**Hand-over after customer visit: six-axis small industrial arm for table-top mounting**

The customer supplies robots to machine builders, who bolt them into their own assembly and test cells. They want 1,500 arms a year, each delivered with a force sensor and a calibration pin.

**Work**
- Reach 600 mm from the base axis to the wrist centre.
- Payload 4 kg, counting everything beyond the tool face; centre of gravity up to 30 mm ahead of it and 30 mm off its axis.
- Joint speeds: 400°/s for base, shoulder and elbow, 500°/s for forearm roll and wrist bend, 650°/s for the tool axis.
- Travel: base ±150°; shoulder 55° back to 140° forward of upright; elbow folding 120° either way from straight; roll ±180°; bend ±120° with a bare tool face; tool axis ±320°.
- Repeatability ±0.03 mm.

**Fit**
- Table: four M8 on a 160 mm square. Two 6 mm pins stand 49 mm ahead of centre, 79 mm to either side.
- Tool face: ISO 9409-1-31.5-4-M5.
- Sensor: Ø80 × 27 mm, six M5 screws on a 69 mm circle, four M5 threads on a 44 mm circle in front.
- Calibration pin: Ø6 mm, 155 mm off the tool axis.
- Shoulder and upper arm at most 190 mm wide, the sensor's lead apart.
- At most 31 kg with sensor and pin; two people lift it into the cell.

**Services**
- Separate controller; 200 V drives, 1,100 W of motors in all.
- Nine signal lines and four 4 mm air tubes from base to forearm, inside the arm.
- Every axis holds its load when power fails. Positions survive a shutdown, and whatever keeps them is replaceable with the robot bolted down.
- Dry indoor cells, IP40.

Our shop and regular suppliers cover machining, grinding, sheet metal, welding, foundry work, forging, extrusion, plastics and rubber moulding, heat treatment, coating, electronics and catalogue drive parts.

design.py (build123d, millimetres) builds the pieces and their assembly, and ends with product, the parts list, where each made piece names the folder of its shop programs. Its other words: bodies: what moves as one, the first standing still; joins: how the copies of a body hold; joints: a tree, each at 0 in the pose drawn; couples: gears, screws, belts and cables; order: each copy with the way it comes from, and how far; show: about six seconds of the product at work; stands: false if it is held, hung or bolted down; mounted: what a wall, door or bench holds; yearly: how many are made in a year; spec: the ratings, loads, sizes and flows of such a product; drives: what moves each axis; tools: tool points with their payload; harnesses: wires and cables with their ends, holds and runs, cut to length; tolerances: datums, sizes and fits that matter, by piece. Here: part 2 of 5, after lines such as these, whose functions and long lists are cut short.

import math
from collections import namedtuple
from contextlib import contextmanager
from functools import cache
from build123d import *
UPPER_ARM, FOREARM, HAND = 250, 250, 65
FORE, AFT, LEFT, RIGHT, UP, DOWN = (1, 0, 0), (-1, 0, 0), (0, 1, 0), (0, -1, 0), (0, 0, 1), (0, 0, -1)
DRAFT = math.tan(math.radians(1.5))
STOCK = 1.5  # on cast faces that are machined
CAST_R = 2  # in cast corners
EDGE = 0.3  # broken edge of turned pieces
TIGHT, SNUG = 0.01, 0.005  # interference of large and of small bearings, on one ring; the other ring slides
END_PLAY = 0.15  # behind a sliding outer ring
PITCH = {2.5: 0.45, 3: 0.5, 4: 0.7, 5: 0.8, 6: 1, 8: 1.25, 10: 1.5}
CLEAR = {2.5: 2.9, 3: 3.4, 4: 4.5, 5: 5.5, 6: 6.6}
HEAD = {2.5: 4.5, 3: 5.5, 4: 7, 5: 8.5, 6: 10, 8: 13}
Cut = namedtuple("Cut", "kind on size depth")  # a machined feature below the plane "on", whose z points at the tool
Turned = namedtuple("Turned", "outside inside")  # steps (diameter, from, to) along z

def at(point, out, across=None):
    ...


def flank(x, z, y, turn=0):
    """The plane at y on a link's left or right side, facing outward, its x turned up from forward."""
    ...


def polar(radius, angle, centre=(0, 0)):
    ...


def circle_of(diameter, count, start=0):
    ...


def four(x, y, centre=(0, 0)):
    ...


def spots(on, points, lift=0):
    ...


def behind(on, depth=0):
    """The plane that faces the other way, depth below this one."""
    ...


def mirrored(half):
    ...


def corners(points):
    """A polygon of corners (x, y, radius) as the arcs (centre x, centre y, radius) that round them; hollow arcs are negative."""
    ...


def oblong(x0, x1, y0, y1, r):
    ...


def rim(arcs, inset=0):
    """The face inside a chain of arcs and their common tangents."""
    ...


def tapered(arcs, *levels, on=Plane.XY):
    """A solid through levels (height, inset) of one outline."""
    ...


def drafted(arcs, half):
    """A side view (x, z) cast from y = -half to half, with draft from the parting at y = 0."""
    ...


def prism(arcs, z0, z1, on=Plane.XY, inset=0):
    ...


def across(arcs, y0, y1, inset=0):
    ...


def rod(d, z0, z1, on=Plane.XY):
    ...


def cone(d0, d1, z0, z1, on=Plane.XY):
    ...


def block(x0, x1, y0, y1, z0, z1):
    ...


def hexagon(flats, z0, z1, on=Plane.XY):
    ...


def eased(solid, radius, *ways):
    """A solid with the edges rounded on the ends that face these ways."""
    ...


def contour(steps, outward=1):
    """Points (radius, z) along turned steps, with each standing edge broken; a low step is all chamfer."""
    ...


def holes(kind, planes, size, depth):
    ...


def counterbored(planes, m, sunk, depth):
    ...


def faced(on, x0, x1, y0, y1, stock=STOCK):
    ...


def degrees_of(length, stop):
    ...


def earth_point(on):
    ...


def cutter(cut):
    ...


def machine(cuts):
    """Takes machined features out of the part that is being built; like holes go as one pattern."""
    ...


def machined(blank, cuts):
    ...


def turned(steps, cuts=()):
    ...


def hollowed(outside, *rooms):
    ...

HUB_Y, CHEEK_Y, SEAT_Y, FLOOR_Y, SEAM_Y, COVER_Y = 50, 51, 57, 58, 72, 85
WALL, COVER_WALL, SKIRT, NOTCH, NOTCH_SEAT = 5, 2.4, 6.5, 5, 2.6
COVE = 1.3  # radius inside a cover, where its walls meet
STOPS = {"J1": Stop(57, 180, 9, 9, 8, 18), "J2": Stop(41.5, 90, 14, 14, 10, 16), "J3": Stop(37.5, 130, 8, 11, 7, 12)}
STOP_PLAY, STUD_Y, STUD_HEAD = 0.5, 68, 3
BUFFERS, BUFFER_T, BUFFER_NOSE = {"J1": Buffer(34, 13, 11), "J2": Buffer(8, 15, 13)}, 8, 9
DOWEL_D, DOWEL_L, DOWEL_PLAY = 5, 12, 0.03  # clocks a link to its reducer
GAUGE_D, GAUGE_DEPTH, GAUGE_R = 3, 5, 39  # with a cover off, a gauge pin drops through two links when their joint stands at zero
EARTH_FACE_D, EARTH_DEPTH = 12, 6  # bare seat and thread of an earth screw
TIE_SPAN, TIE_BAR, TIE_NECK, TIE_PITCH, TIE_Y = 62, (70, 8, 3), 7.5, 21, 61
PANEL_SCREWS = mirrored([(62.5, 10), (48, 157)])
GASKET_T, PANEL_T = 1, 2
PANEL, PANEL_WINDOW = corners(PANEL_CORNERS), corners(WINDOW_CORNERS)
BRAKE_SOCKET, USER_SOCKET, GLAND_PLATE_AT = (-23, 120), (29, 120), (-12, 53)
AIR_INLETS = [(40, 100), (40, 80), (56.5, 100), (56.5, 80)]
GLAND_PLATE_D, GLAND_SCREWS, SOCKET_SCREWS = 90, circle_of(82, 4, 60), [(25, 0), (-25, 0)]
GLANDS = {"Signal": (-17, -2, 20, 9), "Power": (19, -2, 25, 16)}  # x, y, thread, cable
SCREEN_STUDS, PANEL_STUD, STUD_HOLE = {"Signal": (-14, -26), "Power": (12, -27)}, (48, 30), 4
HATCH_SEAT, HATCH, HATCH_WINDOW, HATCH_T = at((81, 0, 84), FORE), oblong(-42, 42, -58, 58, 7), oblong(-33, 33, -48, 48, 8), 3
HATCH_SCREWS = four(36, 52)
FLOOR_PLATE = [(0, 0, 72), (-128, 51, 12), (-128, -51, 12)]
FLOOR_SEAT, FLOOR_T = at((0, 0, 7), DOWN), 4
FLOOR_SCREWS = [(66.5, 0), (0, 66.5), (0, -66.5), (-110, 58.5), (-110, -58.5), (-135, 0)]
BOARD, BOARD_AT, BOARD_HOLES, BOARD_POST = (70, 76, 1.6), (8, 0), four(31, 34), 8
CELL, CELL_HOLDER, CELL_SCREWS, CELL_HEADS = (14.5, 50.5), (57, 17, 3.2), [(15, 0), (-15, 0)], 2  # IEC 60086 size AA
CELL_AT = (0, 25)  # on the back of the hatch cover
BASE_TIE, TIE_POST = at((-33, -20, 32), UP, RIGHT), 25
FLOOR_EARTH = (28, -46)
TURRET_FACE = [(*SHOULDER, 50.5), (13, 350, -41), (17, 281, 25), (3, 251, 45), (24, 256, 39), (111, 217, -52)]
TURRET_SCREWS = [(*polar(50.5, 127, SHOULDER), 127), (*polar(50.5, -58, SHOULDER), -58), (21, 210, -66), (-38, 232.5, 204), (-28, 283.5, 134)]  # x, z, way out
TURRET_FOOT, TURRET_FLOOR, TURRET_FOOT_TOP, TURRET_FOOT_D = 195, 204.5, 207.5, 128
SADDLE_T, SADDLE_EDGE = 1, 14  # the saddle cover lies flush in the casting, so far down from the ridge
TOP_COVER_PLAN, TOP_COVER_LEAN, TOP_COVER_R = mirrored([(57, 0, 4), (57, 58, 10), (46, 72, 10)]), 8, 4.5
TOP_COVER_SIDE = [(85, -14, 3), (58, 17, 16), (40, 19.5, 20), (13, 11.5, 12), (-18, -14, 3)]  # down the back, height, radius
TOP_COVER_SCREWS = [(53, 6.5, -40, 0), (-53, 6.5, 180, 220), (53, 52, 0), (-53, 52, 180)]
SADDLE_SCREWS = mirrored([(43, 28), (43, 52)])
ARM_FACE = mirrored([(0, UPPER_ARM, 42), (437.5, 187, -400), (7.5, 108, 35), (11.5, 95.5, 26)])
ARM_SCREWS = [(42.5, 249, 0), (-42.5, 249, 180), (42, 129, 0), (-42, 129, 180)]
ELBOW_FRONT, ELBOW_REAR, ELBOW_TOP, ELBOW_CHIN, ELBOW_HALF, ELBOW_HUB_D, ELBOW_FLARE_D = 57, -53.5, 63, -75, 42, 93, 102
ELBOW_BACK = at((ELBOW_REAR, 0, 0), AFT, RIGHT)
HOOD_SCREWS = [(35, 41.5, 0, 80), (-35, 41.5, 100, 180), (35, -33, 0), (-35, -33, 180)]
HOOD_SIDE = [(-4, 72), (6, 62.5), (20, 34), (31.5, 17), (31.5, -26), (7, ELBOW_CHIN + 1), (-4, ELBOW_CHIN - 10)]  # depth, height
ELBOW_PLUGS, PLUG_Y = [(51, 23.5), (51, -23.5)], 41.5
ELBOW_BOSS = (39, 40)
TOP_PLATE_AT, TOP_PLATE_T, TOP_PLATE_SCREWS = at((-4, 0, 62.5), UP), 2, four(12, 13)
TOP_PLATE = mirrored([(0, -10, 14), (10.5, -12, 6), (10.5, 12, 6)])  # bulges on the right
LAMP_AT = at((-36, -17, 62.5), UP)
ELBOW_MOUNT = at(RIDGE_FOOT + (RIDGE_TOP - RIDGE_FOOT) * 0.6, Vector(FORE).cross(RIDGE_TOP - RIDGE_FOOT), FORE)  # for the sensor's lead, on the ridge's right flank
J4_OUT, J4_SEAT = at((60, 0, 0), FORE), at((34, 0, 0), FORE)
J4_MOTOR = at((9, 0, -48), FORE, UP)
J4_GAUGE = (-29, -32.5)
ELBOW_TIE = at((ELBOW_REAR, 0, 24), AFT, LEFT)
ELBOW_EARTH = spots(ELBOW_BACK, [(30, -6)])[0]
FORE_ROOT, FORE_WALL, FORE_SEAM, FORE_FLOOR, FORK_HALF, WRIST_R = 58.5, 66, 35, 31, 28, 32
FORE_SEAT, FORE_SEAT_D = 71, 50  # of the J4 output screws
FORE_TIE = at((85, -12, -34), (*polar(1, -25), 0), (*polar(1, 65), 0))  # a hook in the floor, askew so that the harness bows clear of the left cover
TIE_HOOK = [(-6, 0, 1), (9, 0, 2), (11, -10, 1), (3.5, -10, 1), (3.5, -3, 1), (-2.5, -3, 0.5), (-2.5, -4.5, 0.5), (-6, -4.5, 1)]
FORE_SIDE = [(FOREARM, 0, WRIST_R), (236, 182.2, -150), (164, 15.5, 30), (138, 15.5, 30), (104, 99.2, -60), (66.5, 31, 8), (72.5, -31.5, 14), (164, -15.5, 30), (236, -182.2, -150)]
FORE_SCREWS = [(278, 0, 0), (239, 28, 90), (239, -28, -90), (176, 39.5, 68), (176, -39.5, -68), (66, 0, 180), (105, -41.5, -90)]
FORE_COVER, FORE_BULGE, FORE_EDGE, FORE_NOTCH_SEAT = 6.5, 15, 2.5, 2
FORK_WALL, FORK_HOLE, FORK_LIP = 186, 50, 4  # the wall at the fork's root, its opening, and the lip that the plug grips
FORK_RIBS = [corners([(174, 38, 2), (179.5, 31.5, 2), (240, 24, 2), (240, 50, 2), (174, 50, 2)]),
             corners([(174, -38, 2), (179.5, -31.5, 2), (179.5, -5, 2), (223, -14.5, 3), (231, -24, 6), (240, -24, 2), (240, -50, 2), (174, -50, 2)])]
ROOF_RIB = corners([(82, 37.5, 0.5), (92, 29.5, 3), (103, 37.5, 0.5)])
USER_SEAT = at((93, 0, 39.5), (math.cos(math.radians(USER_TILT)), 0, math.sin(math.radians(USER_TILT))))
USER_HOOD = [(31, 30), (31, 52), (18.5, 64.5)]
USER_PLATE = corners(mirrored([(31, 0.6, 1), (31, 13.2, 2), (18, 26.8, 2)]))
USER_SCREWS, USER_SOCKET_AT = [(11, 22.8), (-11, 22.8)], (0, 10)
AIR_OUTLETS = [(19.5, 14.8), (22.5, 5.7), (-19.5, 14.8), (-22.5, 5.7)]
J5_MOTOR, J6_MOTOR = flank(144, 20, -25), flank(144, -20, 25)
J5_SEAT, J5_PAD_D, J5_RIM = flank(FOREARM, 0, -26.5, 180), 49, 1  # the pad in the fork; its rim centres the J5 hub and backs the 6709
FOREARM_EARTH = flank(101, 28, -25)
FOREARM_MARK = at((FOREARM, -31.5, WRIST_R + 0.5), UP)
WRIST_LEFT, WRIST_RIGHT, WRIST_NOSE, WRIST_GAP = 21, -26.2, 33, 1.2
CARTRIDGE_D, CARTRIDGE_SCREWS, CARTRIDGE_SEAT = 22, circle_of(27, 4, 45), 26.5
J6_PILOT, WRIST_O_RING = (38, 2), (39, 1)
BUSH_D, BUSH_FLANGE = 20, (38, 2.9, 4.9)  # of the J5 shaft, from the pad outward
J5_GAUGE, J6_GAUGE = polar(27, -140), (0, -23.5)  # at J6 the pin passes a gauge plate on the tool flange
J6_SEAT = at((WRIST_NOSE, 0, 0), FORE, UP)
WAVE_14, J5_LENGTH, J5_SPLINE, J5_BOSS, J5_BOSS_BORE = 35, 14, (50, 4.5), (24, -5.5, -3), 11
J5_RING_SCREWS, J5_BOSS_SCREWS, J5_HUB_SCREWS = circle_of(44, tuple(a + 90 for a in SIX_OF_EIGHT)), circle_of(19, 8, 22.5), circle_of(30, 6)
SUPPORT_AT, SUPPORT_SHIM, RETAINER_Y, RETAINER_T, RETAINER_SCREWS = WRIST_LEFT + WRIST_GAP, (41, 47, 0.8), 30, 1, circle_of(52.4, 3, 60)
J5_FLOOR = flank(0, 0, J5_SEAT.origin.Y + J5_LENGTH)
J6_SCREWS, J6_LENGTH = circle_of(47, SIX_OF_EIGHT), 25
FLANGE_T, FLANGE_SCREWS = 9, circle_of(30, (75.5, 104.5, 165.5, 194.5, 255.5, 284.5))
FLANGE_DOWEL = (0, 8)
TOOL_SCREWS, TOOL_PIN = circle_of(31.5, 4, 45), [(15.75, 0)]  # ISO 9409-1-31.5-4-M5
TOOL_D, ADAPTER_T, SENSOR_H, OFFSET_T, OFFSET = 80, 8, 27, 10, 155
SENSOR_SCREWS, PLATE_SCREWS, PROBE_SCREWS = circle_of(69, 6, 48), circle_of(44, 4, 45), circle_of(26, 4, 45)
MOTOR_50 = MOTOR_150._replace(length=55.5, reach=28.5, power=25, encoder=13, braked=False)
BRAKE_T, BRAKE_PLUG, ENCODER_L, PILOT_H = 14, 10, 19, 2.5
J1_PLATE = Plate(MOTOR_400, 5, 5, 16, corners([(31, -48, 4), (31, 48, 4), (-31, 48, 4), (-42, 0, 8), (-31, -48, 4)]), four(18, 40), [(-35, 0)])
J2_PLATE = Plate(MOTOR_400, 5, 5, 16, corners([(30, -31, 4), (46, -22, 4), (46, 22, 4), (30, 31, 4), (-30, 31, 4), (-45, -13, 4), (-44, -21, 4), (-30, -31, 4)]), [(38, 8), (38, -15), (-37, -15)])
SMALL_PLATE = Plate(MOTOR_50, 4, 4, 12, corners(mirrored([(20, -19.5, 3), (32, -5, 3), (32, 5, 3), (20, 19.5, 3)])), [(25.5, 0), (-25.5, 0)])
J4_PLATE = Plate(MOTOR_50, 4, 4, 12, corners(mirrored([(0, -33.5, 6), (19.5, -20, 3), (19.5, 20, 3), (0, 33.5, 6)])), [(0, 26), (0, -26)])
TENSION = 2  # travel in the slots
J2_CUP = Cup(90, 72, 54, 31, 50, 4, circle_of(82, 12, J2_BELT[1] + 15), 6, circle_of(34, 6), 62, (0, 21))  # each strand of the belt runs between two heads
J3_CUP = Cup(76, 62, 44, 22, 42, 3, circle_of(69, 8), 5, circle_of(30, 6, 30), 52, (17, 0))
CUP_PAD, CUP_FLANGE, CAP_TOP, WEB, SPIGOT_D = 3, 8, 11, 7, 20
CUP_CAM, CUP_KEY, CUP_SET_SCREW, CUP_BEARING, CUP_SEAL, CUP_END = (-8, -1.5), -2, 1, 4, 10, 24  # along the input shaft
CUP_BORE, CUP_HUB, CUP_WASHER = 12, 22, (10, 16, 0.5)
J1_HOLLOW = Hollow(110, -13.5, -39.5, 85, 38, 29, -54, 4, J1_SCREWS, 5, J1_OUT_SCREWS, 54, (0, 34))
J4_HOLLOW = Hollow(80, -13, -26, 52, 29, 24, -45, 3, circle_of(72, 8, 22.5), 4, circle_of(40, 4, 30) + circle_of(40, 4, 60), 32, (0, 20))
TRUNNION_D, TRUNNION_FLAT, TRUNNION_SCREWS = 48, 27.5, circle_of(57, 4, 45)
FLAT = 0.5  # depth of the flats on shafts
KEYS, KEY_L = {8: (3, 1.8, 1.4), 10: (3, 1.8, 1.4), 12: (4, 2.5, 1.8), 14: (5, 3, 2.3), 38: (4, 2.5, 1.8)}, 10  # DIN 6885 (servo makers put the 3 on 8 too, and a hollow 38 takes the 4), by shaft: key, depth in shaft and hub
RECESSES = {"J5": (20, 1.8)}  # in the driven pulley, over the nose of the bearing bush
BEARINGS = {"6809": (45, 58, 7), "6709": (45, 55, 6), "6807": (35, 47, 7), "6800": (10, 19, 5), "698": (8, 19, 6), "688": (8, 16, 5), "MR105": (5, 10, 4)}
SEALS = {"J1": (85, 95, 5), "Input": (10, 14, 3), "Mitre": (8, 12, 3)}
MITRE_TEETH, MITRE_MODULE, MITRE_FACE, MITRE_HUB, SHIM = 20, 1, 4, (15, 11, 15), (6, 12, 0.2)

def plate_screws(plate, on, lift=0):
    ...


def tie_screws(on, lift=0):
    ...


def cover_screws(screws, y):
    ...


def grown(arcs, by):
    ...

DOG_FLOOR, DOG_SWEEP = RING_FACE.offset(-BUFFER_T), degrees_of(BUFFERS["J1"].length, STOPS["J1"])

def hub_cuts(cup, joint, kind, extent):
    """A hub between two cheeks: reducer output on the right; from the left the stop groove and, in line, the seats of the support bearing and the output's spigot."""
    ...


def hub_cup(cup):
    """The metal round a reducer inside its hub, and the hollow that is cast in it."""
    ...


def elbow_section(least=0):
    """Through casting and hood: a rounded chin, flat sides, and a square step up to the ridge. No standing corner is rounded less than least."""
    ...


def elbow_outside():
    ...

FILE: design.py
@cache
def elbow_room():
    section = corners(mirrored([(26.5, ELBOW_CHIN + 4.5, 4), (37.5, -38.5, 40), (37.5, 42, 3), (24.5, 44.5, 4), (24, 58, 3)]))
    bulkhead = J4_SEAT.origin.X - 9
    with BuildPart() as room:
        add(eased(prism(section, ELBOW_REAR - 22, bulkhead, Plane.YZ), CAST_R, FORE))
        add(rod(35, 10, bulkhead + 2.5 - J4_MOTOR.origin.X, J4_MOTOR))  # lets the belt over the motor's pulley
        add(across(corners([(-90, -90, 3), (-3, -90, 3), (36, -60, 3), (36, 70, 3), (-90, 70, 3)]), -50, 50), mode=Mode.INTERSECT)
        add([hub_cup(J3_CUP)[0]], mode=Mode.SUBTRACT)
        for x, y in [s[:2] for s in HOOD_SCREWS] + [(s * TIE_SPAN / 2, ELBOW_TIE.origin.Z) for s in (1, -1)] + [(-ELBOW_EARTH.origin.Y, ELBOW_EARTH.origin.Z)]:
            add(prism([(x, y, 5), (x * 1.4, y, 5.5)], -13, 3, ELBOW_BACK), mode=Mode.SUBTRACT)  # screw lugs
        for x, y in J4_PLATE.slots:
            add(prism([(x, y, 5.5), (x, y * 1.7, 6)], J4_PLATE.t - 1, 20, J4_MOTOR), mode=Mode.SUBTRACT)  # motor posts
        add([rod(52, -12, 5, J4_SEAT), rod(J4_HOLLOW.housing - 4, STOCK, 45, J4_SEAT), rod(54, -16, 20, flank(0, 0, HUB_Y))])
    return room.part


ELBOW_FACE, J4_POSTS = at((ELBOW_FRONT, 0, 0), FORE), behind(J4_MOTOR, -J4_PLATE.t)
ELBOW_CUTS = [
    faced(ELBOW_FACE, -50, 50, -56, 56, 5),
    Cut("seat", ELBOW_FACE, J4_HOLLOW.housing, ELBOW_FRONT - J4_SEAT.origin.X),
    *holes("tap", spots(J4_SEAT, J4_HOLLOW.screws), 3, 8),
    Cut("ream", at((ELBOW_FRONT, *J4_GAUGE), FORE), GAUGE_D, GAUGE_DEPTH),
    *hub_cuts(J3_CUP, "J3", "bore", 96),
    *holes("tap", [flank(*ELBOW_BOSS, side * (ELBOW_HALF + 7)) for side in (1, -1)], 6, 10),
    *holes("sink", [flank(x, z, HUB_Y) for x, z in ELBOW_PLUGS], 14, HUB_Y - PLUG_Y),
    *holes("tap", [flank(x, z, PLUG_Y) for x, z in ELBOW_PLUGS], 8, 15.5),
    faced(ELBOW_BACK, -46, 46, -82, 68, 2.5),
    *holes("sink", plate_screws(J4_PLATE, J4_POSTS, 2), 14, 2),
    *holes("tap", spots(ELBOW_BACK, [s[:2] for s in HOOD_SCREWS]), 4, 9),
    *holes("tap", tie_screws(ELBOW_TIE), 3, 6),
    Cut("tap", ELBOW_EARTH, 4, EARTH_DEPTH),
    Cut("pocket", TOP_PLATE_AT.offset(2), grown(TOP_PLATE, 0.5), 2),
    Cut("bore", TOP_PLATE_AT, 20, 6),
    *holes("tap", spots(TOP_PLATE_AT, TOP_PLATE_SCREWS), 3, 5.5),
    Cut("sink", LAMP_AT.offset(2), 13, 2),
    Cut("tap", LAMP_AT, 8, 7),
]
ELBOW_JIG_CUTS = [*holes("tap", plate_screws(J4_PLATE, J4_POSTS), 4, 8.5), Cut("tap", ELBOW_MOUNT, 3, 6.5)]


def make_elbow_housing():
    return machined(hollowed(elbow_outside(), elbow_room()), ELBOW_CUTS + ELBOW_JIG_CUTS)


# ------------------------------------------------------------------ forearm and wrist
@cache
def forearm_outside():
    top = FORE_SEAM + 1
    with BuildPart() as forearm:
        add(drafted(FORE_SIDE, top))
        hood = drafted(corners([(60.5, 28, 1), (97.5, 28, 1), (86, 64, 2), (65, 64, 17)]), 33)  # carries the user plate
        add(hood & prism(corners(mirrored([(*USER_HOOD[0], 1), (*USER_HOOD[1], 2), (*polar(6, 135, USER_HOOD[2]), 1)])), 50, 110, Plane.YZ))
        add(drafted(oblong(FORE_ROOT - 1.2, 64, -30, 30, 1), 30))
        for side in (1, -1):
            floor, mouth = -side * FORE_FLOOR, -side * (top + 1)
            ribs = [tapered([(x, -side * z, r) for x, z, r in rib], (floor, 0), (mouth, 0.4), on=Plane.XZ) for rib in FORK_RIBS]
            ribs.append(tapered(ROOF_RIB, (floor, 0), (mouth, 0.4), on=Plane.XZ))
            add(hollowed(tapered(FORE_SIDE, (floor, 3.6), (mouth, 3.2), on=Plane.XZ), ribs,
                         [cone(8.4, 7.6, -1, 8, on) for on in cover_screws(FORE_SCREWS, side * FORE_FLOOR)]), mode=Mode.SUBTRACT)
    return forearm.part


@cache
def forearm_fork():
    root = [(154, 65, 2), (FORK_WALL, 29.7, 6), (FORK_WALL, -29.7, 6), (154, -65, 2), (300, -65, 2), (300, 65, 2)]
    with BuildPart() as fork:
        add(across(corners(root), -FORK_HALF, FORK_HALF))
        add(rod(61, 0, 10, flank(FOREARM, 0, WRIST_LEFT + WRIST_GAP)), mode=Mode.SUBTRACT)  # boss of the support bearing
        add(rod(J5_PAD_D, -J5_RIM - STOCK, 5, J5_SEAT), mode=Mode.SUBTRACT)
    return fork.part


@cache
def forearm_room():
    side = [(FORE_WALL, -41.5, 6), (170, -41.5, 3), (179, -31.5, 3), (179, 31.5, 3), (170, 41.5, 3), (131, 41.5, 6), (108, 35, 6), (FORE_WALL, 35, 3)]
    with BuildPart() as room:
        add(across(corners(side), -FORE_FLOOR - 0.5, FORE_FLOOR + 0.5))
        add(across(ROOF_RIB, -FORE_SEAM, FORE_SEAM), mode=Mode.SUBTRACT)
        window = [(27.5, 13.5, 3), (21.5, 19.6, 3)]
        hood = across(corners([(FORE_WALL, 20, 3), (100, 20, 3), (100, 61, 3), (FORE_WALL, 61, 16)]), -30, 30)  # with room for the hoses' bends
        add(prism(corners(mirrored([(27.5, -12, 2), *window])), -32, -3.5, USER_SEAT) & hood)
        add(prism(corners(mirrored([(27.5, 1, 4), *window])), -9, 9, USER_SEAT))
        for y in (24, -24):
            add([rod(9, 0, 12, on) for on in cover_screws(FORE_SCREWS[3:], y)], mode=Mode.SUBTRACT)
        for motor in (J5_MOTOR, J6_MOTOR):  # pads of the motor plates
            add([prism(oblong(-32, -21, -5, 30, 3), -7, 1, motor), prism(oblong(21, 40, -5, 30, 3), -7, 1, motor)], mode=Mode.SUBTRACT)
        add([rod(FORK_HOLE + 2, 178.5, FORK_WALL - FORK_LIP, Plane.YZ), rod(FORK_HOLE, FORK_WALL - FORK_LIP, 190, Plane.YZ)])
        add(rod(FORK_HOLE - 2, 160, 180, Plane.YZ))
        add(across(oblong(80, 105, -25, 25, 6), -55, 55))
        add(cone(FORE_SEAT_D + 1, FORE_SEAT_D, FORE_WALL - 1, FORE_SEAT + STOCK, Plane.YZ), mode=Mode.SUBTRACT)
        add(prism(corners(TIE_HOOK), -3.5, 3.5, FORE_TIE), mode=Mode.SUBTRACT)
        add(prism([(0, 0, 4.5), (0, 10, 5)], -10, 1, FOREARM_EARTH), mode=Mode.SUBTRACT)
    return room.part


FORE_FACE, J5_SUPPORT = at((FORE_ROOT, 0, 0), AFT), flank(FOREARM, 0, RETAINER_Y)
J5_RIM_BORE = Cut("line", behind(J5_SEAT, 3), BEARINGS["6709"][0], 3)
FOREARM_CUTS = [
    *[faced(flank(0, 0, y), 54, 286, -50, 50) for y in (-FORE_SEAM, FORE_SEAM)],
    *[Cut("pocket", motor.offset(10), grown(SMALL_PLATE.outline, 1.5), 10) for motor in (J5_MOTOR, J6_MOTOR)],
    *holes("tap", plate_screws(SMALL_PLATE, J5_MOTOR) + plate_screws(SMALL_PLATE, J6_MOTOR), 4, 8.5),
    *holes("tap", cover_screws(FORE_SCREWS, FORE_SEAM) + cover_screws(FORE_SCREWS, -FORE_SEAM), 3, 5.1),
    Cut("bore", J5_SEAT.offset(BUSH_FLANGE[2]), BUSH_FLANGE[0] + 1, BUSH_FLANGE[2] - BUSH_FLANGE[1]),
    *holes("drill", spots(J5_SEAT, J5_HUB_SCREWS, BUSH_FLANGE[1]), CLEAR[3], 5),
    # The support bearing's bore, the reducer's pad and the bush's bore are cut in one clamping, from the left.
    Cut("bore", J5_SUPPORT.offset(6), BEARINGS["6807"][1] + 2, 6),
    Cut("seat", J5_SUPPORT, BEARINGS["6807"][1], 9),
    *holes("sink", spots(J5_SUPPORT, RETAINER_SCREWS, 6), 7, 6),
    *holes("tap", spots(J5_SUPPORT, RETAINER_SCREWS), 2.5, 5),
    Cut("bore", behind(J5_SEAT, 3), BEARINGS["6709"][0] - 0.4, 3),
    J5_RIM_BORE,
    Cut("disc", behind(J5_SEAT, J5_RIM + 4), (J5_PAD_D + 2, BEARINGS["6709"][0] - 2), 4),
    Cut("drill", behind(J5_SEAT), BUSH_D - 0.5, 4),
    Cut("line", behind(J5_SEAT), BUSH_D, 4),
    *holes("ream", spots(J5_SUPPORT, [J5_GAUGE], FORE_FLOOR - RETAINER_Y), GAUGE_D, 11),
    *earth_point(FOREARM_EARTH),
    Cut("pocket", flank(0, 0, FORE_SEAT_D / 2 + 1), oblong(FORE_SEAT, FORE_SEAT + 22, -33.5, 33.5, 10.5), FORE_SEAT_D + 2),
    faced(FORE_FACE, -40, 40, -50, 50, 4.5),
    Cut("seat", FORE_FACE, J4_HOLLOW.output, J4_OUT.origin.X - FORE_ROOT),
    Cut("bore", FORE_FACE, J4_HOLLOW.bore - 0.5, 13.5),
    Cut("ream", behind(spots(J4_OUT, [J4_HOLLOW.dowel])[0]), DOWEL_D, 12),
    Cut("ream", at((FORE_ROOT, *J4_GAUGE), AFT), GAUGE_D, 9),
    *holes("drill", spots(FORE_FACE, J4_HOLLOW.out_screws), CLEAR[4], 13),
    Cut("pocket", at(USER_SEAT.from_local_coords((0, 30)), tuple(USER_SEAT.y_dir), LEFT), oblong(-46, 46, -22, 0, 8.5), 29.7),
]
FOREARM_JIG_CUTS = [*holes("tap", spots(USER_SEAT, USER_SCREWS), 3, 5.5), Cut("drill", FOREARM_MARK, 3, 2)]


def make_forearm():
    return machined(hollowed(forearm_outside(), forearm_fork(), forearm_room()), FOREARM_CUTS + FOREARM_JIG_CUTS)


WRIST_SHOULDER = flank(0, 0, J5_SEAT.origin.Y + J5_RIM + BEARINGS["6709"][2])


@cache
def wrist_outside():
    left, right = WRIST_LEFT + STOCK, STOCK - WRIST_RIGHT
    with BuildPart() as nose:
        add(rod(53.6, 0, WRIST_NOSE + 4, Plane.YZ))
        add(drafted(oblong(-10, WRIST_NOSE + 1, -40, 40, 1), 30), mode=Mode.INTERSECT)
        add(block(-50, 50, left, 50, -50, 50), mode=Mode.SUBTRACT)
    with BuildPart() as wrist:
        add([cone(63.4, 63.4 - 2 * left * DRAFT, 0, left, at((0, 0, 0), LEFT)), cone(63.4, 63.4 - 2 * right * DRAFT, 0, right, at((0, 0, 0), RIGHT))])
        add(nose.part)
        add(cone(45, 47, STOCK - J5_FLOOR.origin.Y, 32, at((0, 0, 0), RIGHT)), mode=Mode.SUBTRACT)
        add(cone(51, 52, STOCK - WRIST_SHOULDER.origin.Y, 32, at((0, 0, 0), RIGHT)), mode=Mode.SUBTRACT)
    return wrist.part


@cache
def wrist_room():
    with BuildPart() as room:
        add([rod(19, -13, 55, Plane.YZ), rod(18, 0, 42, at((0, 0, 0), LEFT))])
        add(block(-14, 7.5, -11, J5_FLOOR.origin.Y + 5, -11, 11), mode=Mode.SUBTRACT)  # holds the J5 shaft's inner bearing
    return room.part


WRIST_CROWN, WRIST_SIDE = at((-32, 0, 0), AFT), flank(0, 0, WRIST_LEFT)
J6_FLOOR = J6_SEAT.offset(CARTRIDGE_SEAT - WRIST_NOSE)
WRIST_CUTS = [
    faced(flank(0, 0, WRIST_RIGHT), -36, 38, -36, 36),
    Cut("seat", flank(0, 0, WRIST_RIGHT), BEARINGS["6709"][1] - TIGHT, WRIST_SHOULDER.origin.Y - WRIST_RIGHT),
    Cut("seat", WRIST_SHOULDER, J5_SPLINE[0], J5_FLOOR.origin.Y - WRIST_SHOULDER.origin.Y),
    Cut("ream", J5_FLOOR, BEARINGS["MR105"][1], 6),
    *holes("tap", spots(J5_FLOOR, J5_RING_SCREWS), 3, 6.5),
    faced(WRIST_SIDE, -36, 38, -36, 36),
    Cut("seat", WRIST_SIDE, CARTRIDGE_D, 19),
    *holes("tap", spots(WRIST_SIDE, CARTRIDGE_SCREWS), 2.5, 6),
    *holes("ream", spots(WRIST_SIDE, [J5_GAUGE]), GAUGE_D, GAUGE_DEPTH),
    faced(J6_SEAT, -30, 30, -30, 30, 4.5),
    Cut("bore", J6_SEAT, 34, WRIST_NOSE - CARTRIDGE_SEAT),
    Cut("seat", J6_SEAT, J6_PILOT[0], J6_PILOT[1] + 0.3),
    Cut("seat", J6_FLOOR, CARTRIDGE_D, CARTRIDGE_SEAT - 6.2),
    *holes("tap", spots(J6_FLOOR, CARTRIDGE_SCREWS), 2.5, 7),
    *holes("tap", spots(J6_SEAT, J6_SCREWS), 2.5, 6),
    Cut("sink", WRIST_CROWN, 18, 3.5),
    Cut("tap", WRIST_CROWN.offset(-3.5), 10, 13),
    Cut("keyway", WRIST_CROWN, [(-23, 5, 1), (-18, 5, 1)], 2),  # zero mark
]


def make_wrist_body():
    return machined(hollowed(wrist_outside(), wrist_room()), WRIST_CUTS)


# ------------------------------------------------------------------ moulded covers, each on its seam at z = 0
def notches(screws, r, z0, z1, wall=0):
    """Screw recesses that open toward the cover's edge, or at a corner between two ways; with wall, the plastic round them."""
    return [tapered([(x, y, r + wall), *[(*polar(16, way, (x, y)), r + wall + 0.5) for way in ways]], (z0, 0), (z1, (z0 - z1) * DRAFT)) for x, y, *ways in screws]


def creases(solid):
    """The edges above the seam at which two faces meet at an angle."""
    faces = solid.faces()
    sides = {edge: [face.normal_at(edge @ 0.5) for face in faces if edge in face.edges()] for edge in solid.edges() if (edge @ 0.5).Z > 0.1}
    return [edge for edge, normals in sides.items() if normals[0].dot(normals[-1]) < 0.99]

def shell(skin, room, screws, m, notch, seat, height, wall):
    """A cover as its outside and the room that the core leaves in it."""
    with BuildPart() as inside:
        add(room)
        add(notches(screws, notch, -2, height, wall), mode=Mode.SUBTRACT)
    pins = [cone(CLEAR[m] + 0.2, CLEAR[m], -1, seat, on) for on in spots(Plane.XY, [s[:2] for s in screws])]
    return hollowed(skin, notches(screws, notch, seat, height + 1)), [*inside.solids(), *pins]


def side_cover(face, screws, bevel=None):
    height, halves = COVER_Y - SEAM_Y, []
    for wall in (0, COVER_WALL):
        inset, foot = wall * math.hypot(1, SKIRT / height), -1 if wall else 0
        with BuildPart() as half:
            add(tapered(face, *[(z, inset - SKIRT * (1 - z / height)) for z in (foot, height - wall)]))
            fillet(half.faces().sort_by(Axis.Z)[-1].edges(), 4 - wall)
            if bevel:
                split(bisect_by=bevel.offset(-wall), keep=Keep.BOTTOM)
        halves.append(half.part)
    return shell(*halves, screws, 4, NOTCH, NOTCH_SEAT, height, COVER_WALL - 0.2)


def other_hand(cover):
    outside, rooms = cover
    return outside.mirror(Plane.XZ), [room.mirror(Plane.XZ) for room in rooms]


@cache
def turret_cover():
    return side_cover(TURRET_FACE, TURRET_SCREWS)


@cache
def arm_cover():
    return side_cover(ARM_FACE, ARM_SCREWS, at((0, UPPER_ARM + 30, COVER_Y - SEAM_Y), (0, *polar(1, 80))))


@cache
def forearm_cover():
    halves = []
    for wall in (0, 2):
        with BuildPart() as half:
            add(block(30, 300, -70, 70, -2, FORE_COVER - wall))
            add(tapered(oblong(71, 165, -33, 33, 8), (FORE_COVER - wall - 2, 0.3 * wall - 16.5), (FORE_BULGE - wall, 0.3 * wall)))
            fillet(half.faces().sort_by(Axis.Z)[-1].edges(), 7 - wall)
            fillet(next(face for face in half.faces() if face.inner_wires()).inner_wires()[0].edges(), 8 + wall)
            add(tapered(FORE_SIDE, (-1 if wall else 0, wall * 0.95), (FORE_BULGE + 1, wall + 2)), mode=Mode.INTERSECT)
            fillet(creases(half.part), COVE if wall else FORE_EDGE)
        halves.append(half.part)
    return shell(*halves, FORE_SCREWS, 3, 3.8, FORE_NOTCH_SEAT, FORE_BULGE, 1.8)


@cache
def elbow_hood():
    halves = []
    for wall in (0, COVER_WALL):
        with BuildPart() as half:
            add(tapered(elbow_section(wall + 2.4), (-1 if wall else 0, wall), (34, wall + 34 * DRAFT)))
            add(prism(corners([(y, z - 3 * (z < 0), 4) for z, y in HOOD_SIDE]), -50, 50, Plane.YZ, wall), mode=Mode.INTERSECT)
            add(across(corners(mirrored([(60, -9, 3), (60, 9, 3), (24, 36, 3)])), -100, 100, wall), mode=Mode.INTERSECT)
            if wall:
                fillet(creases(half.part), COVE)
        halves.append(half.part)
    outside, (room, *pins) = shell(*halves, HOOD_SCREWS, 4, 5.5, NOTCH_SEAT, 33, 2.2)
    return outside, [room.fillet(COVER_WALL / 2, creases(room)), *pins]


@cache
def top_cover():
    """A low crown: its front runs on level from the casting's ridge, and its sides lean in."""
    halves, side = [], TOP_COVER_PLAN[0][0]
    section = corners(mirrored([(*polar(z, 90 + TOP_COVER_LEAN, (side, 1)), 3) for z in (-30, 40)]))
    for wall in (0, COVER_WALL):
        with BuildPart() as half:
            add(prism(corners(TOP_COVER_SIDE), -70, 70, Plane.YZ, wall) & across(section, -30, 90, wall))
            split(bisect_by=Plane.XY.offset(-6))
            fillet([edge for edge in half.edges() if abs(edge.center().X) > side / 2 and edge.center().Z > -5], TOP_COVER_R - wall)
            add(tapered(corners(TOP_COVER_PLAN), (-1 if wall else 0, wall), (22, wall + 1.2)), mode=Mode.INTERSECT)
        halves.append(half.part)
    return shell(*halves, TOP_COVER_SCREWS, 3, 4.2, NOTCH_SEAT, 20, 2.2)


def make_right_turret_cover():
    return hollowed(*turret_cover())


def make_left_turret_cover():
    return hollowed(*other_hand(turret_cover()))


def make_arm_cover():
    return hollowed(*arm_cover())


def make_right_forearm_cover():
    return hollowed(*forearm_cover())


def make_left_forearm_cover():
    return hollowed(*other_hand(forearm_cover()))


def make_elbow_hood():
    return hollowed(*elbow_hood())


def make_turret_top_cover():
    return hollowed(*top_cover())


@cache
def base_cap():
    with BuildPart() as cap:
        add([cone(30, 29, 0, 2), cone(23, 21, 2, 4), cone(22.4, 22.6, -4, 0), cone(21.6, 22.4, -5, -4)])
        add(cone(18.2, 18.8, 3.6, 4) - cone(17.6, 17, 3.6, 4), mode=Mode.SUBTRACT)  # ring in its crown
    return cap.part, [cone(18.4, 17.6, -5, 2)]


def make_base_cap():
    return hollowed(*base_cap())


# ------------------------------------------------------------------ sheet pieces
def sheet(outline, t, round_holes=(), windows=(), cuts=()):
    with BuildPart() as piece:
        with BuildSketch():
            add(outline)
            for points, d in round_holes:
                with Locations(*points):
                    Circle(d / 2, mode=Mode.SUBTRACT)
            for arcs in windows:
                add(rim(arcs), mode=Mode.SUBTRACT)
        extrude(amount=t)
        machine(cuts)
    return piece.part


def tapped_through(points, m, t):
    return holes("tap", spots(Plane.XY, points, t), m, t + 2 * PITCH[m])


def shifted(points, by):
    return [(x + by[0], y + by[1]) for x, y in points]


D_SUB = {9: (17, 25), 15: (25.3, 33.3)}  # IEC 60807-3: shell, posts


def d_sub_posts(pins, centre=(0, 0)):
    return shifted([(D_SUB[pins][1] / 2, 0), (-D_SUB[pins][1] / 2, 0)], centre)


def d_sub_window(pins, centre=(0, 0)):
    half = D_SUB[pins][0] / 2 + 0.4
    return oblong(centre[0] - half, centre[0] + half, centre[1] - 4.7, centre[1] + 4.7, 1.5)


PANEL_BOLTS = shifted(GLAND_SCREWS, GLAND_PLATE_AT) + shifted(SOCKET_SCREWS, BRAKE_SOCKET)


def make_connector_panel():
    x, y = BRAKE_SOCKET
    return sheet(rim(PANEL), PANEL_T, [(PANEL_SCREWS + PANEL_BOLTS, CLEAR[4]), ([GLAND_PLATE_AT], 73), (AIR_INLETS, CLEAR[5]), (d_sub_posts(9, USER_SOCKET), 3.2), ([PANEL_STUD], STUD_HOLE)],
                 [d_sub_window(9, USER_SOCKET), oblong(x - 20.5, x + 20.5, y - 7.5, y + 7.5, 1.5)])


def make_panel_gasket():  # against dust; drawn unsqueezed
    return sheet(rim(PANEL), GASKET_T, [(PANEL_SCREWS, CLEAR[4])], [PANEL_WINDOW])


def make_gland_plate():
    return sheet(Face(Wire.make_circle(GLAND_PLATE_D / 2)), PANEL_T, [(GLAND_SCREWS, CLEAR[4]), (SCREEN_STUDS.values(), STUD_HOLE), *[([g[:2]], g[2] + 0.4) for g in GLANDS.values()]])


def make_socket_plate():
    return sheet(rim(oblong(-29.5, 29.5, -12, 12, 2)), PANEL_T, [(SOCKET_SCREWS, CLEAR[4]), (d_sub_posts(15), 3.2)], [d_sub_window(15)])


def make_user_plate():
    return sheet(rim(USER_PLATE), PANEL_T, [(USER_SCREWS, CLEAR[3]), (AIR_OUTLETS, CLEAR[5]), (d_sub_posts(9, USER_SOCKET_AT), 3.2)],
                 [d_sub_window(9, USER_SOCKET_AT)])


def on_floor(points):
    """Places in the base's plan, as the floor plate sees them from below."""
    return [(x, -y) for x, y in points]


BOARD_POSTS = on_floor(shifted(BOARD_HOLES, BOARD_AT))
TIE_POSTS = on_floor([(on.origin.X, on.origin.Y) for on in tie_screws(BASE_TIE)])
FLOOR_PLATE_CUTS = tapped_through(BOARD_POSTS + TIE_POSTS, 3, FLOOR_T) + tapped_through(on_floor([FLOOR_EARTH]), 4, FLOOR_T)


def make_floor_plate():
    return sheet(rim(FLOOR_PLATE), FLOOR_T, [(FLOOR_SCREWS, CLEAR[4])], cuts=FLOOR_PLATE_CUTS)


HATCH_CUTS = tapped_through(shifted(CELL_SCREWS, CELL_AT), 3, HATCH_T)


def make_hatch_cover():
    return sheet(rim(HATCH), HATCH_T, [(HATCH_SCREWS, CLEAR[4])], cuts=HATCH_CUTS)


def make_saddle_cover():
    return sheet(rim(corners(mirrored([(50, SADDLE_EDGE + 0.5, 3), (50, 58, 3), (44, 63, 3)]))), SADDLE_T, [(SADDLE_SCREWS, CLEAR[3])])


TOP_PLATE_CUTS = holes("drill", spots(Plane.XY, TOP_PLATE_SCREWS, TOP_PLATE_T), CLEAR[3], 3) + holes("countersink", spots(Plane.XY, TOP_PLATE_SCREWS, TOP_PLATE_T), 6.72, 0)


def make_top_plate():
    return sheet(rim(TOP_PLATE), TOP_PLATE_T, cuts=TOP_PLATE_CUTS)


def make_tie_bar():
    length, width, t = TIE_BAR
    tongue = mirrored([(3, width / 2, 1), (3, TIE_NECK + 3.5, 0.6), (5, TIE_NECK + 3.5, 1), (5, TIE_NECK + 6.5, 1)])
    tongues = [(x + k * TIE_PITCH, y, r) for k in (1, 0, -1) for x, y, r in tongue]
    outline = [(length / 2, -width / 2, 3), (length / 2, width / 2, 3), *tongues, (-length / 2, width / 2, 3), (-length / 2, -width / 2, 3)]
    return sheet(rim(corners(outline)), t, [([(TIE_SPAN / 2, 0), (-TIE_SPAN / 2, 0)], CLEAR[3])])


def make_bearing_retainer():
    r = SUPPORT_SHIM[1] / 2 + 0.7
    with BuildSketch() as outline:
        Circle(r)
        with Locations(*RETAINER_SCREWS):
            Circle(3.2)
        fillet([v for v in outline.vertices() if abs(v.center().length - r) < 0.01 and abs(v.Y) > 1], 0.5)
    return sheet(outline.face(), RETAINER_T, [([(0, 0)], SUPPORT_SHIM[0]), (RETAINER_SCREWS, CLEAR[2.5])])


def plate_cuts(plate):
    return tapped_through(plate.motor.screws, plate.motor.m, plate.t)


def motor_plate(plate):
    r = CLEAR[plate.m] / 2
    slots = [[(x - TENSION / 2, y, r), (x + TENSION / 2, y, r)] for x, y in plate.slots]
    return sheet(rim(plate.outline), plate.t, [([(0, 0)], plate.motor.pilot + 0.3), *[([eye], 5) for eye in plate.eyes]], slots, plate_cuts(plate))


def make_j1_motor_plate():
    return motor_plate(J1_PLATE)


def make_j2_motor_plate():
    return motor_plate(J2_PLATE)


def make_small_motor_plate():
    return motor_plate(SMALL_PLATE)


def make_j4_motor_plate():
    return motor_plate(J4_PLATE)


def make_battery_board():
    length, width, t = BOARD
    return sheet(rim(oblong(-length / 2, length / 2, -width / 2, width / 2, 2)), t, [(BOARD_HOLES, 3.2)])


# ------------------------------------------------------------------ shafts and seats
def flat(d, z0, z1):
    """A flat on the +x side of a shaft, for a set screw or a D-bore."""
    return Cut("face", at((d / 2, 0, 0), FORE, UP), (z0, z1, -d / 2, d / 2), FLAT)


def end_key(end):
    """The middle of the key at a shaft's end."""
    return end - EDGE - KEY_L / 2


def keyway(d, z, run_out=0):
    """On the +x side of a shaft, for a key whose middle is at z."""
    width, depth, _ = KEYS[d]
    half = (KEY_L - width) / 2
    return Cut("keyway", at((d / 2, 0, z), FORE, UP), [(-half, 0, width / 2), (half + run_out, 0, width / 2)], depth)


def inner_bearing(cup):
    return 3 - cup.depth


def cup_shaft(cup):
    """The wave generator lies between the collar and a washer behind the outer bearing."""
    bore, _, width = BEARINGS["6800"]
    start, collar, washer, seal = inner_bearing(cup), CUP_CAM[0] - 3, CUP_BEARING - CUP_WASHER[2], CUP_SEAL + SEALS["Input"][2]
    steps = [(bore + SNUG, start, start + width), (CUP_BORE, start + width, collar), (15, collar, CUP_CAM[0]), (CUP_BORE - 0.01, CUP_CAM[0], washer),
             (bore + SNUG, washer, seal), (bore - 0.01, seal, CUP_END)]
    return Turned(steps, []), [keyway(CUP_BORE, CUP_KEY), keyway(bore, end_key(CUP_END), 3)]


def make_j2_input_shaft():
    return turned(*cup_shaft(J2_CUP))


def make_j3_input_shaft():
    return turned(*cup_shaft(J3_CUP))


def cup_cap(cup):
    _, seat, width = BEARINGS["6800"]
    floor, top = CUP_BEARING + width + END_PLAY, CUP_SEAL + SEALS["Input"][2]
    steps = Turned([(26, CUP_BEARING, 6.5), (cup.wave + 1.96, 6.5, CUP_FLANGE), (cup.flange - 0.5, CUP_FLANGE, CAP_TOP), (28, CAP_TOP, top)],
                   [(seat, CUP_BEARING, floor), (SEALS["Input"][1], floor, top)])
    return steps, holes("drill", spots(Plane.XY, cup.screws, CAP_TOP), CLEAR[cup.m], 4)


def make_j2_input_cap():
    return turned(*cup_cap(J2_CUP))


def make_j3_input_cap():
    return turned(*cup_cap(J3_CUP))


TRUNNION_T = 3
TRUNNION = Turned([(44.98, -14, -6), (TRUNNION_D - 0.03, -6, 0), (66, 0, TRUNNION_T)], [(39, -14, TRUNNION_T)])  # the support bearing floats on it, 1 clear of the shoulder
TRUNNION_CUTS = [*holes("drill", spots(Plane.XY, TRUNNION_SCREWS, TRUNNION_T), CLEAR[4], 4),
                 Cut("pocket", Plane.XY.offset(TRUNNION_T), oblong(-26, 26, TRUNNION_FLAT, 42, 5.5), TRUNNION_T + 0.5)]
# The liner snaps into the trunnion behind its bead, and the harness slides over its rounded mouths.
LINER_GROOVE, LINER_MOUTHS = (38.9, -14.1, TRUNNION_T), (1.5, 3.5)
TRUNNION_LINER = Turned([(38.8, -17, -16), (39.6, -16, TRUNNION_T), (45, TRUNNION_T, TRUNNION_T + 1.5)], [(35, -17, TRUNNION_T + 1.5)])


def make_trunnion():
    return turned(TRUNNION, TRUNNION_CUTS)


def make_trunnion_liner():
    bore, *ends = TRUNNION_LINER.inside[0]
    with BuildPart() as piece:
        with BuildSketch(Plane.XZ) as section:
            Polygon(*contour(TRUNNION_LINER.outside), *[(bore / 2, z) for z in ends[::-1]], align=None)
            for k, radius in zip((0, -1), LINER_MOUTHS):
                fillet(section.vertices().group_by(Axis.X)[0].sort_by(Axis.Y)[k], radius)
        revolve(axis=Axis.Z)
        add(rod(TRUNNION_D, *LINER_GROOVE[1:]) - rod(*LINER_GROOVE), mode=Mode.SUBTRACT)
    return piece.part


def stud_tip(stop):
    return HUB_Y - stop.reach - STUD_Y


def stud(stop):
    return Turned([(stop.pin, stud_tip(stop), CHEEK_Y - STUD_Y), (stop.shank + 0.03, CHEEK_Y - STUD_Y, 0), (stop.shank + STUD_HEAD, 0, 2)], [])


STOP_STUD_CUTS = [Cut("tap", Plane.XY.offset(2), 5, 8)]  # to pull it out by


def make_j2_stop_stud():
    return turned(stud(STOPS["J2"]), STOP_STUD_CUTS)


def make_stop_stud():
    return turned(stud(STOPS["J3"]), STOP_STUD_CUTS)


# The dog's foot is wider than the turret's groove, which so keeps it in its pocket.
DOG_FOOT, DOG_FLATS = BUFFER_T + 0.4, 12
STOP_DOG = Turned([(STOPS["J1"].shank, 0, DOG_FOOT), (STOPS["J1"].pin, DOG_FOOT, TURRET_FOOT + STOPS["J1"].reach - DOG_FLOOR.origin.Z)], [])
STOP_DOG_CUTS = [Cut("pocket", at((0, 0, 0), DOWN), oblong(*sorted((side * DOG_FLATS / 2, side * 18)), -12, 12, 4.5), DOG_FOOT + 0.2) for side in (1, -1)]


def make_stop_dog():
    return turned(STOP_DOG, STOP_DOG_CUTS)


def buffer(joint, struck_by):
    """About its joint's axis, with the pin on +x; the hollow nose fits what strikes it."""
    stop, (length, head, waist) = STOPS[joint], BUFFERS[joint]
    with BuildPart() as piece:
        with BuildSketch():
            SlotArc(Edge.make_three_point_arc(*(polar(stop.radius, degrees_of(length * share, stop)) for share in (0, 0.5, 1))), waist)
            with Locations(polar(stop.radius, degrees_of(length, stop))):
                Circle(head / 2)
            with Locations(polar(stop.radius, degrees_of(struck_by / 2 - BUFFER_NOSE, stop))):
                Circle(BUFFER_NOSE, mode=Mode.SUBTRACT)
        extrude(amount=BUFFER_T)
    return piece.part


def make_j1_buffer():
    return buffer("J1", STOPS["J1"].shank)


def make_j2_buffer():
    return buffer("J2", STOPS["J2"].pin)


def liner(unit):
    """Shut in by its collar; at J4 it goes on through the forearm's wall."""
    steps = [(unit.bore - 0.8, unit.end - 2, -2), (unit.collar - 0.2, -2, 0)]
    if unit == J4_HOLLOW:
        steps.append((unit.bore - 0.8, 0, FORE_SEAT - J4_OUT.origin.X + 1))
    return Turned(steps, [(unit.bore - 3, unit.end - 2, steps[-1][2])])


def make_j1_cable_liner():
    return turned(liner(J1_HOLLOW))


def make_j4_cable_liner():
    return turned(liner(J4_HOLLOW))


# The J5 shaft runs in a 688 close to its belt and an MR105 in the wrist; its end screw draws that and the wave generator against the collar.
J5_BEARING, J5_CAM = (END_PLAY, END_PLAY + BEARINGS["688"][2]), (-13.5, -8.5)
CLIP_GROOVE, J5_SHOULDER = (6, J5_BEARING[1], J5_BEARING[1] + 0.75), 5.3 + RECESSES["J5"][1]
J5_BUSH = Turned([(BUSH_D - 0.02, J5_BEARING[0], BUSH_FLANGE[1]), BUSH_FLANGE, (19, BUSH_FLANGE[2], 6.5)], [(BEARINGS["688"][1], *J5_BEARING), (14, J5_BEARING[1], 6.5)])
J5_BUSH_SCREWS = spots(Plane.XY, J5_HUB_SCREWS, BUSH_FLANGE[2])
J5_BUSH_CUTS = holes("drill", J5_BUSH_SCREWS, CLEAR[3], 2.5) + holes("countersink", J5_BUSH_SCREWS, 6.72, 0)
J5_SHAFT = Turned([(4.99, -17.7, -13.7), (5.99, -13.7, J5_CAM[1]), (SEALS["Input"][0], J5_CAM[1], J5_BEARING[0]), (8 + SNUG, J5_BEARING[0], J5_SHOULDER), (5.98, J5_SHOULDER, 12.3)], [])
J5_SHAFT_CUTS = [flat(5.99, -15, J5_CAM[1] - 0.2), flat(5.98, J5_SHOULDER + 0.2, 14)]
J5_SHAFT_END = Cut("tap", at((0, 0, J5_SHAFT.outside[0][1]), DOWN), 2.5, 6)
# The hub stands still in the fork: it carries the 6709 outside, and inside the flexspline and the shaft's seal.
J5_HUB_END, J5_HUB_WEB = -J5_RIM - BEARINGS["6709"][2], -4.2
J5_HUB = Turned([(BEARINGS["6709"][0] - 0.01, J5_HUB_END, 0)], [(38, J5_HUB_END, J5_HUB_WEB), (J5_BOSS[0], J5_HUB_WEB, J5_BOSS[2]), (SEALS["Input"][1], J5_BOSS[2], 0)])
J5_HUB_CUTS = holes("tap", spots(Plane.XY, J5_HUB_SCREWS), 3, 5.3) + holes("tap", spots(Plane.XY, J5_BOSS_SCREWS), 2.5, 4)


def make_j5_hub():
    return turned(J5_HUB, J5_HUB_CUTS)


def make_j5_bearing_bush():
    return turned(J5_BUSH, J5_BUSH_CUTS)


def make_j5_input_shaft():
    return hollowed(turned(J5_SHAFT, [*J5_SHAFT_CUTS, J5_SHAFT_END]), rod(9, *CLIP_GROOVE[1:]) - rod(*CLIP_GROOVE))


# Cartridges and mitre shaft are measured from the wrist's centre. The cartridges slip in and are screwed down; a shim behind each gear sets the mesh.
MITRE_COLLAR, MITRE_TOP, MITRE_END, MITRE_SEAL_AT, CROSS_SUNK = 16, 31, 38.8, 21.5, 3
MITRE_SHOULDER, MITRE_SET_SCREW = MITRE_TOP + 0.1, sum(MITRE_HUB[1:]) / 2
MITRE_SHAFT = Turned([(5.99, 7.5, MITRE_HUB[2] + SHIM[2]), (10, MITRE_HUB[2] + SHIM[2], MITRE_COLLAR), (8 + SNUG, MITRE_COLLAR, MITRE_SHOULDER), (5.99, MITRE_SHOULDER, MITRE_END)], [])
MITRE_SHAFT_CUTS = [flat(5.99, 7, MITRE_HUB[2] - 0.2), flat(5.99, 32.5, 40)]
MITRE_SHAFT_END = Cut("tap", Plane.XY.offset(MITRE_END), 3, 6.2)


def cartridge_bores(outer, between):
    first, last = MITRE_COLLAR + BEARINGS["688"][2], MITRE_TOP - BEARINGS[outer][2]
    return [(BEARINGS["688"][1], MITRE_COLLAR, first), (between, first, last), (BEARINGS[outer][1], last, MITRE_TOP)]


CARTRIDGE_FLANGE = (33, CARTRIDGE_SEAT, CARTRIDGE_SEAT + 2)
CARTRIDGE = Turned([(CARTRIDGE_D - 0.02, MITRE_COLLAR, CARTRIDGE_SEAT), CARTRIDGE_FLANGE, (21, CARTRIDGE_FLANGE[2], MITRE_TOP)], cartridge_bores("688", 14))
CARTRIDGE_CUTS = holes("drill", spots(Plane.XY, CARTRIDGE_SCREWS, CARTRIDGE_FLANGE[2]), CLEAR[2.5], 3)
CROSS_CARTRIDGE = Turned([(CARTRIDGE_D - 0.02, MITRE_COLLAR, WRIST_LEFT), (38, WRIST_LEFT, SUPPORT_AT), (35 + TIGHT, SUPPORT_AT, MITRE_TOP)], cartridge_bores("698", SEALS["Mitre"][1]))
CROSS_CARTRIDGE_CUTS = counterbored(spots(Plane.XY, CARTRIDGE_SCREWS, MITRE_TOP), 2.5, CROSS_SUNK, 11)


def make_pinion_cartridge():
    return turned(CARTRIDGE, CARTRIDGE_CUTS)


def make_cross_cartridge():
    return turned(CROSS_CARTRIDGE, CROSS_CARTRIDGE_CUTS)


def make_mitre_shaft():
    return turned(MITRE_SHAFT, [*MITRE_SHAFT_CUTS, MITRE_SHAFT_END])


# ------------------------------------------------------------------ flange and tool, along z from the flange's face
TOOL_FLANGE = Turned([(11.98, -FLANGE_T - 2, -FLANGE_T), (39.98, -FLANGE_T, 0)], [(8, -FLANGE_T - 2, -6), (20, -6, 0)])
TOOL_FLANGE_CUTS = [
    *holes("tap", spots(Plane.XY, TOOL_SCREWS), 5, FLANGE_T + 2),
    *holes("ream", spots(Plane.XY, TOOL_PIN), 5, FLANGE_T + 1),
    *holes("ream", spots(Plane.XY, [FLANGE_DOWEL], -6), 3 + DOWEL_PLAY, 4),
    *counterbored(spots(Plane.XY, FLANGE_SCREWS), 3, 4, FLANGE_T + 1),
]


def make_tool_flange():
    return turned(TOOL_FLANGE, TOOL_FLANGE_CUTS)


ADAPTER = Turned([(54, -5, 0), (TOOL_D, 0, ADAPTER_T)], [(40, -5, 0), (16, 0, ADAPTER_T)])
ADAPTER_FACE = Plane.XY.offset(ADAPTER_T)
ADAPTER_TIES = [at((*polar(TOOL_D / 2, angle), ADAPTER_T / 2), (*polar(1, angle), 0), way) for angle, way in ((88, UP), (188, DOWN))]
ADAPTER_TIE_CUTS = holes("tap", ADAPTER_TIES, 3, 5.5)
ADAPTER_CUTS = [
    *counterbored(spots(ADAPTER_FACE, TOOL_SCREWS), 5, 5.3, ADAPTER_T + 0.5),
    *holes("ream", spots(ADAPTER_FACE, TOOL_PIN), 5 + DOWEL_PLAY, ADAPTER_T + 0.5),
    *tapped_through(SENSOR_SCREWS, 5, ADAPTER_T),
    *holes("drill", spots(ADAPTER_FACE, circle_of(69, (33, 153, 273))), 3.5, ADAPTER_T + 1),
]


def make_sensor_adapter():
    return turned(ADAPTER, ADAPTER_CUTS + ADAPTER_TIE_CUTS)


OFFSET_OUTLINE = [(0, 0, TOOL_D / 2 - 1), (OFFSET, 0, TOOL_D / 2 - 1)]
PROBE_SEAT = at((OFFSET, 0, 0), DOWN)
OFFSET_PLATE_CUTS = [
    *holes("drill", spots(at((0, 0, 0), DOWN), PLATE_SCREWS), CLEAR[5], OFFSET_T + 1),
    *counterbored(spots(PROBE_SEAT, PROBE_SCREWS), 4, 4.5, OFFSET_T + 1),
    *holes("drill", spots(PROBE_SEAT, circle_of(31.5, 4) + circle_of(69, 6, 30) + circle_of(69, (12, 192))), 4.2, OFFSET_T + 1),  # for other tools
]


def make_offset_plate():
    return sheet(rim(OFFSET_OUTLINE), OFFSET_T, cuts=OFFSET_PLATE_CUTS)


PROBE_D, PROBE_L = 6, 100
PROBE_HOLDER = Turned([(34, 0, 7), (14, 7, 16)], [])
PROBE_HOLDER_CUTS = holes("tap", spots(at((0, 0, 0), DOWN), PROBE_SCREWS), 4, 8.5) + [Cut("ream", at((0, 0, 0), DOWN), PROBE_D, 17)]
PROBE_CLAMP = Cut("tap", at((7, 0, 11.5), FORE), 3, 5)


def make_probe_holder():
    return turned(PROBE_HOLDER, [*PROBE_HOLDER_CUTS, PROBE_CLAMP])


# ------------------------------------------------------------------ bought parts
def solid_of(*bodies, less=()):
    with BuildPart() as part:
        for body in bodies:
            add(body)
        for room in less:
            add(room, mode=Mode.SUBTRACT)
    return part.part


def rods(points, d, z0, z1):
    return [rod(d, z0, z1, on) for on in spots(Plane.XY, points)]


def d_bore(d, z0, z1):
    return rod(d, z0, z1) - block(d / 2 - FLAT, d, -d, d, z0, z1)


def hub_bore(d, z0, z1, keyed):
    return [rod(d, z0, z1), block(0, d / 2 + KEYS[d][2], -KEYS[d][0] / 2, KEYS[d][0] / 2, z0, z1)] if keyed else [d_bore(d, z0, z1)]


def make_key(width):
    with BuildPart() as key:
        with BuildSketch():
            SlotOverall(KEY_L, width)
        extrude(amount=width)
    return key.part


def threads(points, m, z0, z1, male=False, pitch=None):
    return [{"male": male, "d": m, "pitch": pitch or PITCH[m], "from": [x, y, z0], "to": [x, y, z1]} for x, y in points]


@cache
def make_screw(standard, m, length):
    shank = [rod(m, 0.12 * m - length, 0), cone(0.77 * m, m, -length, 0.12 * m - length)]
    if standard == "ISO4762":
        d = HEAD[m]
        return solid_of(*shank, rod(d, 0, 0.9 * m), cone(d, 0.9 * d, 0.9 * m, m), less=[hexagon(0.78 * m, 0.45 * m, m)])
    if standard == "ISO10642":
        return solid_of(*shank, cone(m, 2.24 * m, -0.62 * m, 0), less=[hexagon(0.66 * m, -0.44 * m, 0)])
    if standard == "ISO4026":
        return solid_of(*shank, less=[hexagon(m / 2, -m / 2, 0)])
    if standard == "ISO7380":
        return solid_of(*shank, rod(1.9 * m, 0, 0.1 * m), cone(1.9 * m, m, 0.1 * m, 0.55 * m), less=[hexagon(0.64 * m, 0.2 * m, m)])
    d, h = {3: (5.6, 2.4), 4: (8, 3.1)}[m]
    with BuildPart() as head:
        add(rod(d, 0, h))
        fillet(head.edges().sort_by(Axis.Z)[-1], 0.58 * h)
    return solid_of(*shank, head.part, less=[block(-m / 2, m / 2, -0.4, 0.4, 0.3 * h, h), block(-0.4, 0.4, -m / 2, m / 2, 0.3 * h, h)])


@cache
def make_pin(d, length):
    return turned(Turned([(d, 0, length)], []))


@cache
def make_tube(bore, outside, length):
    return solid_of(rod(outside, 0, length), less=[rod(bore, 0, length)])


def make_stop_sleeve(stop):
    return make_tube(0.97 * stop.pin, stop.over, stop.reach)


@cache
def make_ring(bearing, which):
    bore, outside, width = BEARINGS[bearing]
    race = bore + 0.32 * (outside - bore)
    seal, balls = bore + 0.75 * (outside - bore), (0.35 * width, 0.65 * width)
    if which == "inner":
        return solid_of(make_tube(bore, race, width), less=[rod(race, *balls) - rod(race - 1, *balls)])
    row = (balls[0] + 0.05, balls[1] - 0.05)  # balls and seals are drawn with the outer ring
    return solid_of(make_tube(race + 0.1, outside, width), rod(seal, *row) - rod(race - 0.9, *row), less=[rod(seal, 0, 0.3), rod(seal, width - 0.3, width)])


def stator_end(motor):
    return (motor.power + 8 if motor.braked else ENCODER_L) - motor.length

def rotor_body(motor, gap=0):
    back = motor.power + (13 if motor.braked else 0) - motor.length
    return [rod(motor.frame / 2 + 1 + 6 * gap, back - gap, gap - 8), rod(motor.shaft + gap, 8 - motor.length - gap, motor.reach)]


def socket_room(motor, z, width, height, depth):
    return block(-width / 2, width / 2, -motor.frame / 2, depth - motor.frame / 2, z - height / 2, z + height / 2)


@cache
def make_motor(motor):
    """Flange, stator, brake if it has one, and encoder in one case; its two sockets face -y."""
    half, rear, stator = motor.frame / 2, -motor.length, stator_end(motor)
    reliefs = [prism([(x, y, HEAD[motor.m] / 2 + 0.5), (2 * x, 2 * y, 14)], stator, -motor.flange) for x, y in four(*motor.screws[0])]
    sockets = [socket_room(motor, rear + motor.power, 10.3 if motor.braked else 7.3, 7.3, 6), socket_room(motor, rear + motor.encoder, 9.2, 4.6, 3)]
    brake = [rod(motor.frame - 5, rear + 24, stator)] if motor.braked else []
    return solid_of(prism(oblong(-half, half, -half, half, 4), stator, 0), rod(motor.pilot, 0, PILOT_H), *brake, rod(motor.frame - 8, rear, stator),
                    block(-8, 8, -half, 0, rear + motor.encoder - 5, stator),
                    less=[reliefs, rods(four(*motor.screws[0]), motor.m + 0.4, -motor.flange, 0), *rotor_body(motor, 0.1), sockets])


@cache
def make_rotor(motor):
    return solid_of(*rotor_body(motor), less=cutter(keyway(motor.shaft, end_key(motor.reach), 3) if motor.braked else flat(motor.shaft, 5, motor.reach + 1)))


def brake_disc(gap=0):
    return [rod(28 + 6 * gap, -4 - gap, gap - 2), rod(13 + 6 * gap, -8 - gap, gap - 2)]


def make_brake_case():
    """Magnet, springs and armature, behind the motor plate at z = 0; it passes the motor's pilot and screws on."""
    motor, half = MOTOR_50, MOTOR_50.frame / 2
    return solid_of(prism(oblong(-half, half, -half, half, 4), -BRAKE_T, 0), rod(motor.pilot, 0, PILOT_H),
                    less=[rod(motor.pilot + 0.03, -BRAKE_T, PILOT_H + END_PLAY - BRAKE_T), rod(motor.shaft + 1, -BRAKE_T, PILOT_H), *brake_disc(0.1),
                          rods(motor.screws, CLEAR[motor.m], -BRAKE_T, 0), socket_room(motor, -BRAKE_PLUG, 4.2, 4.6, 3)])


def make_brake_disc():
    return solid_of(*brake_disc(), less=[d_bore(MOTOR_50.shaft, -BRAKE_T, 0)])
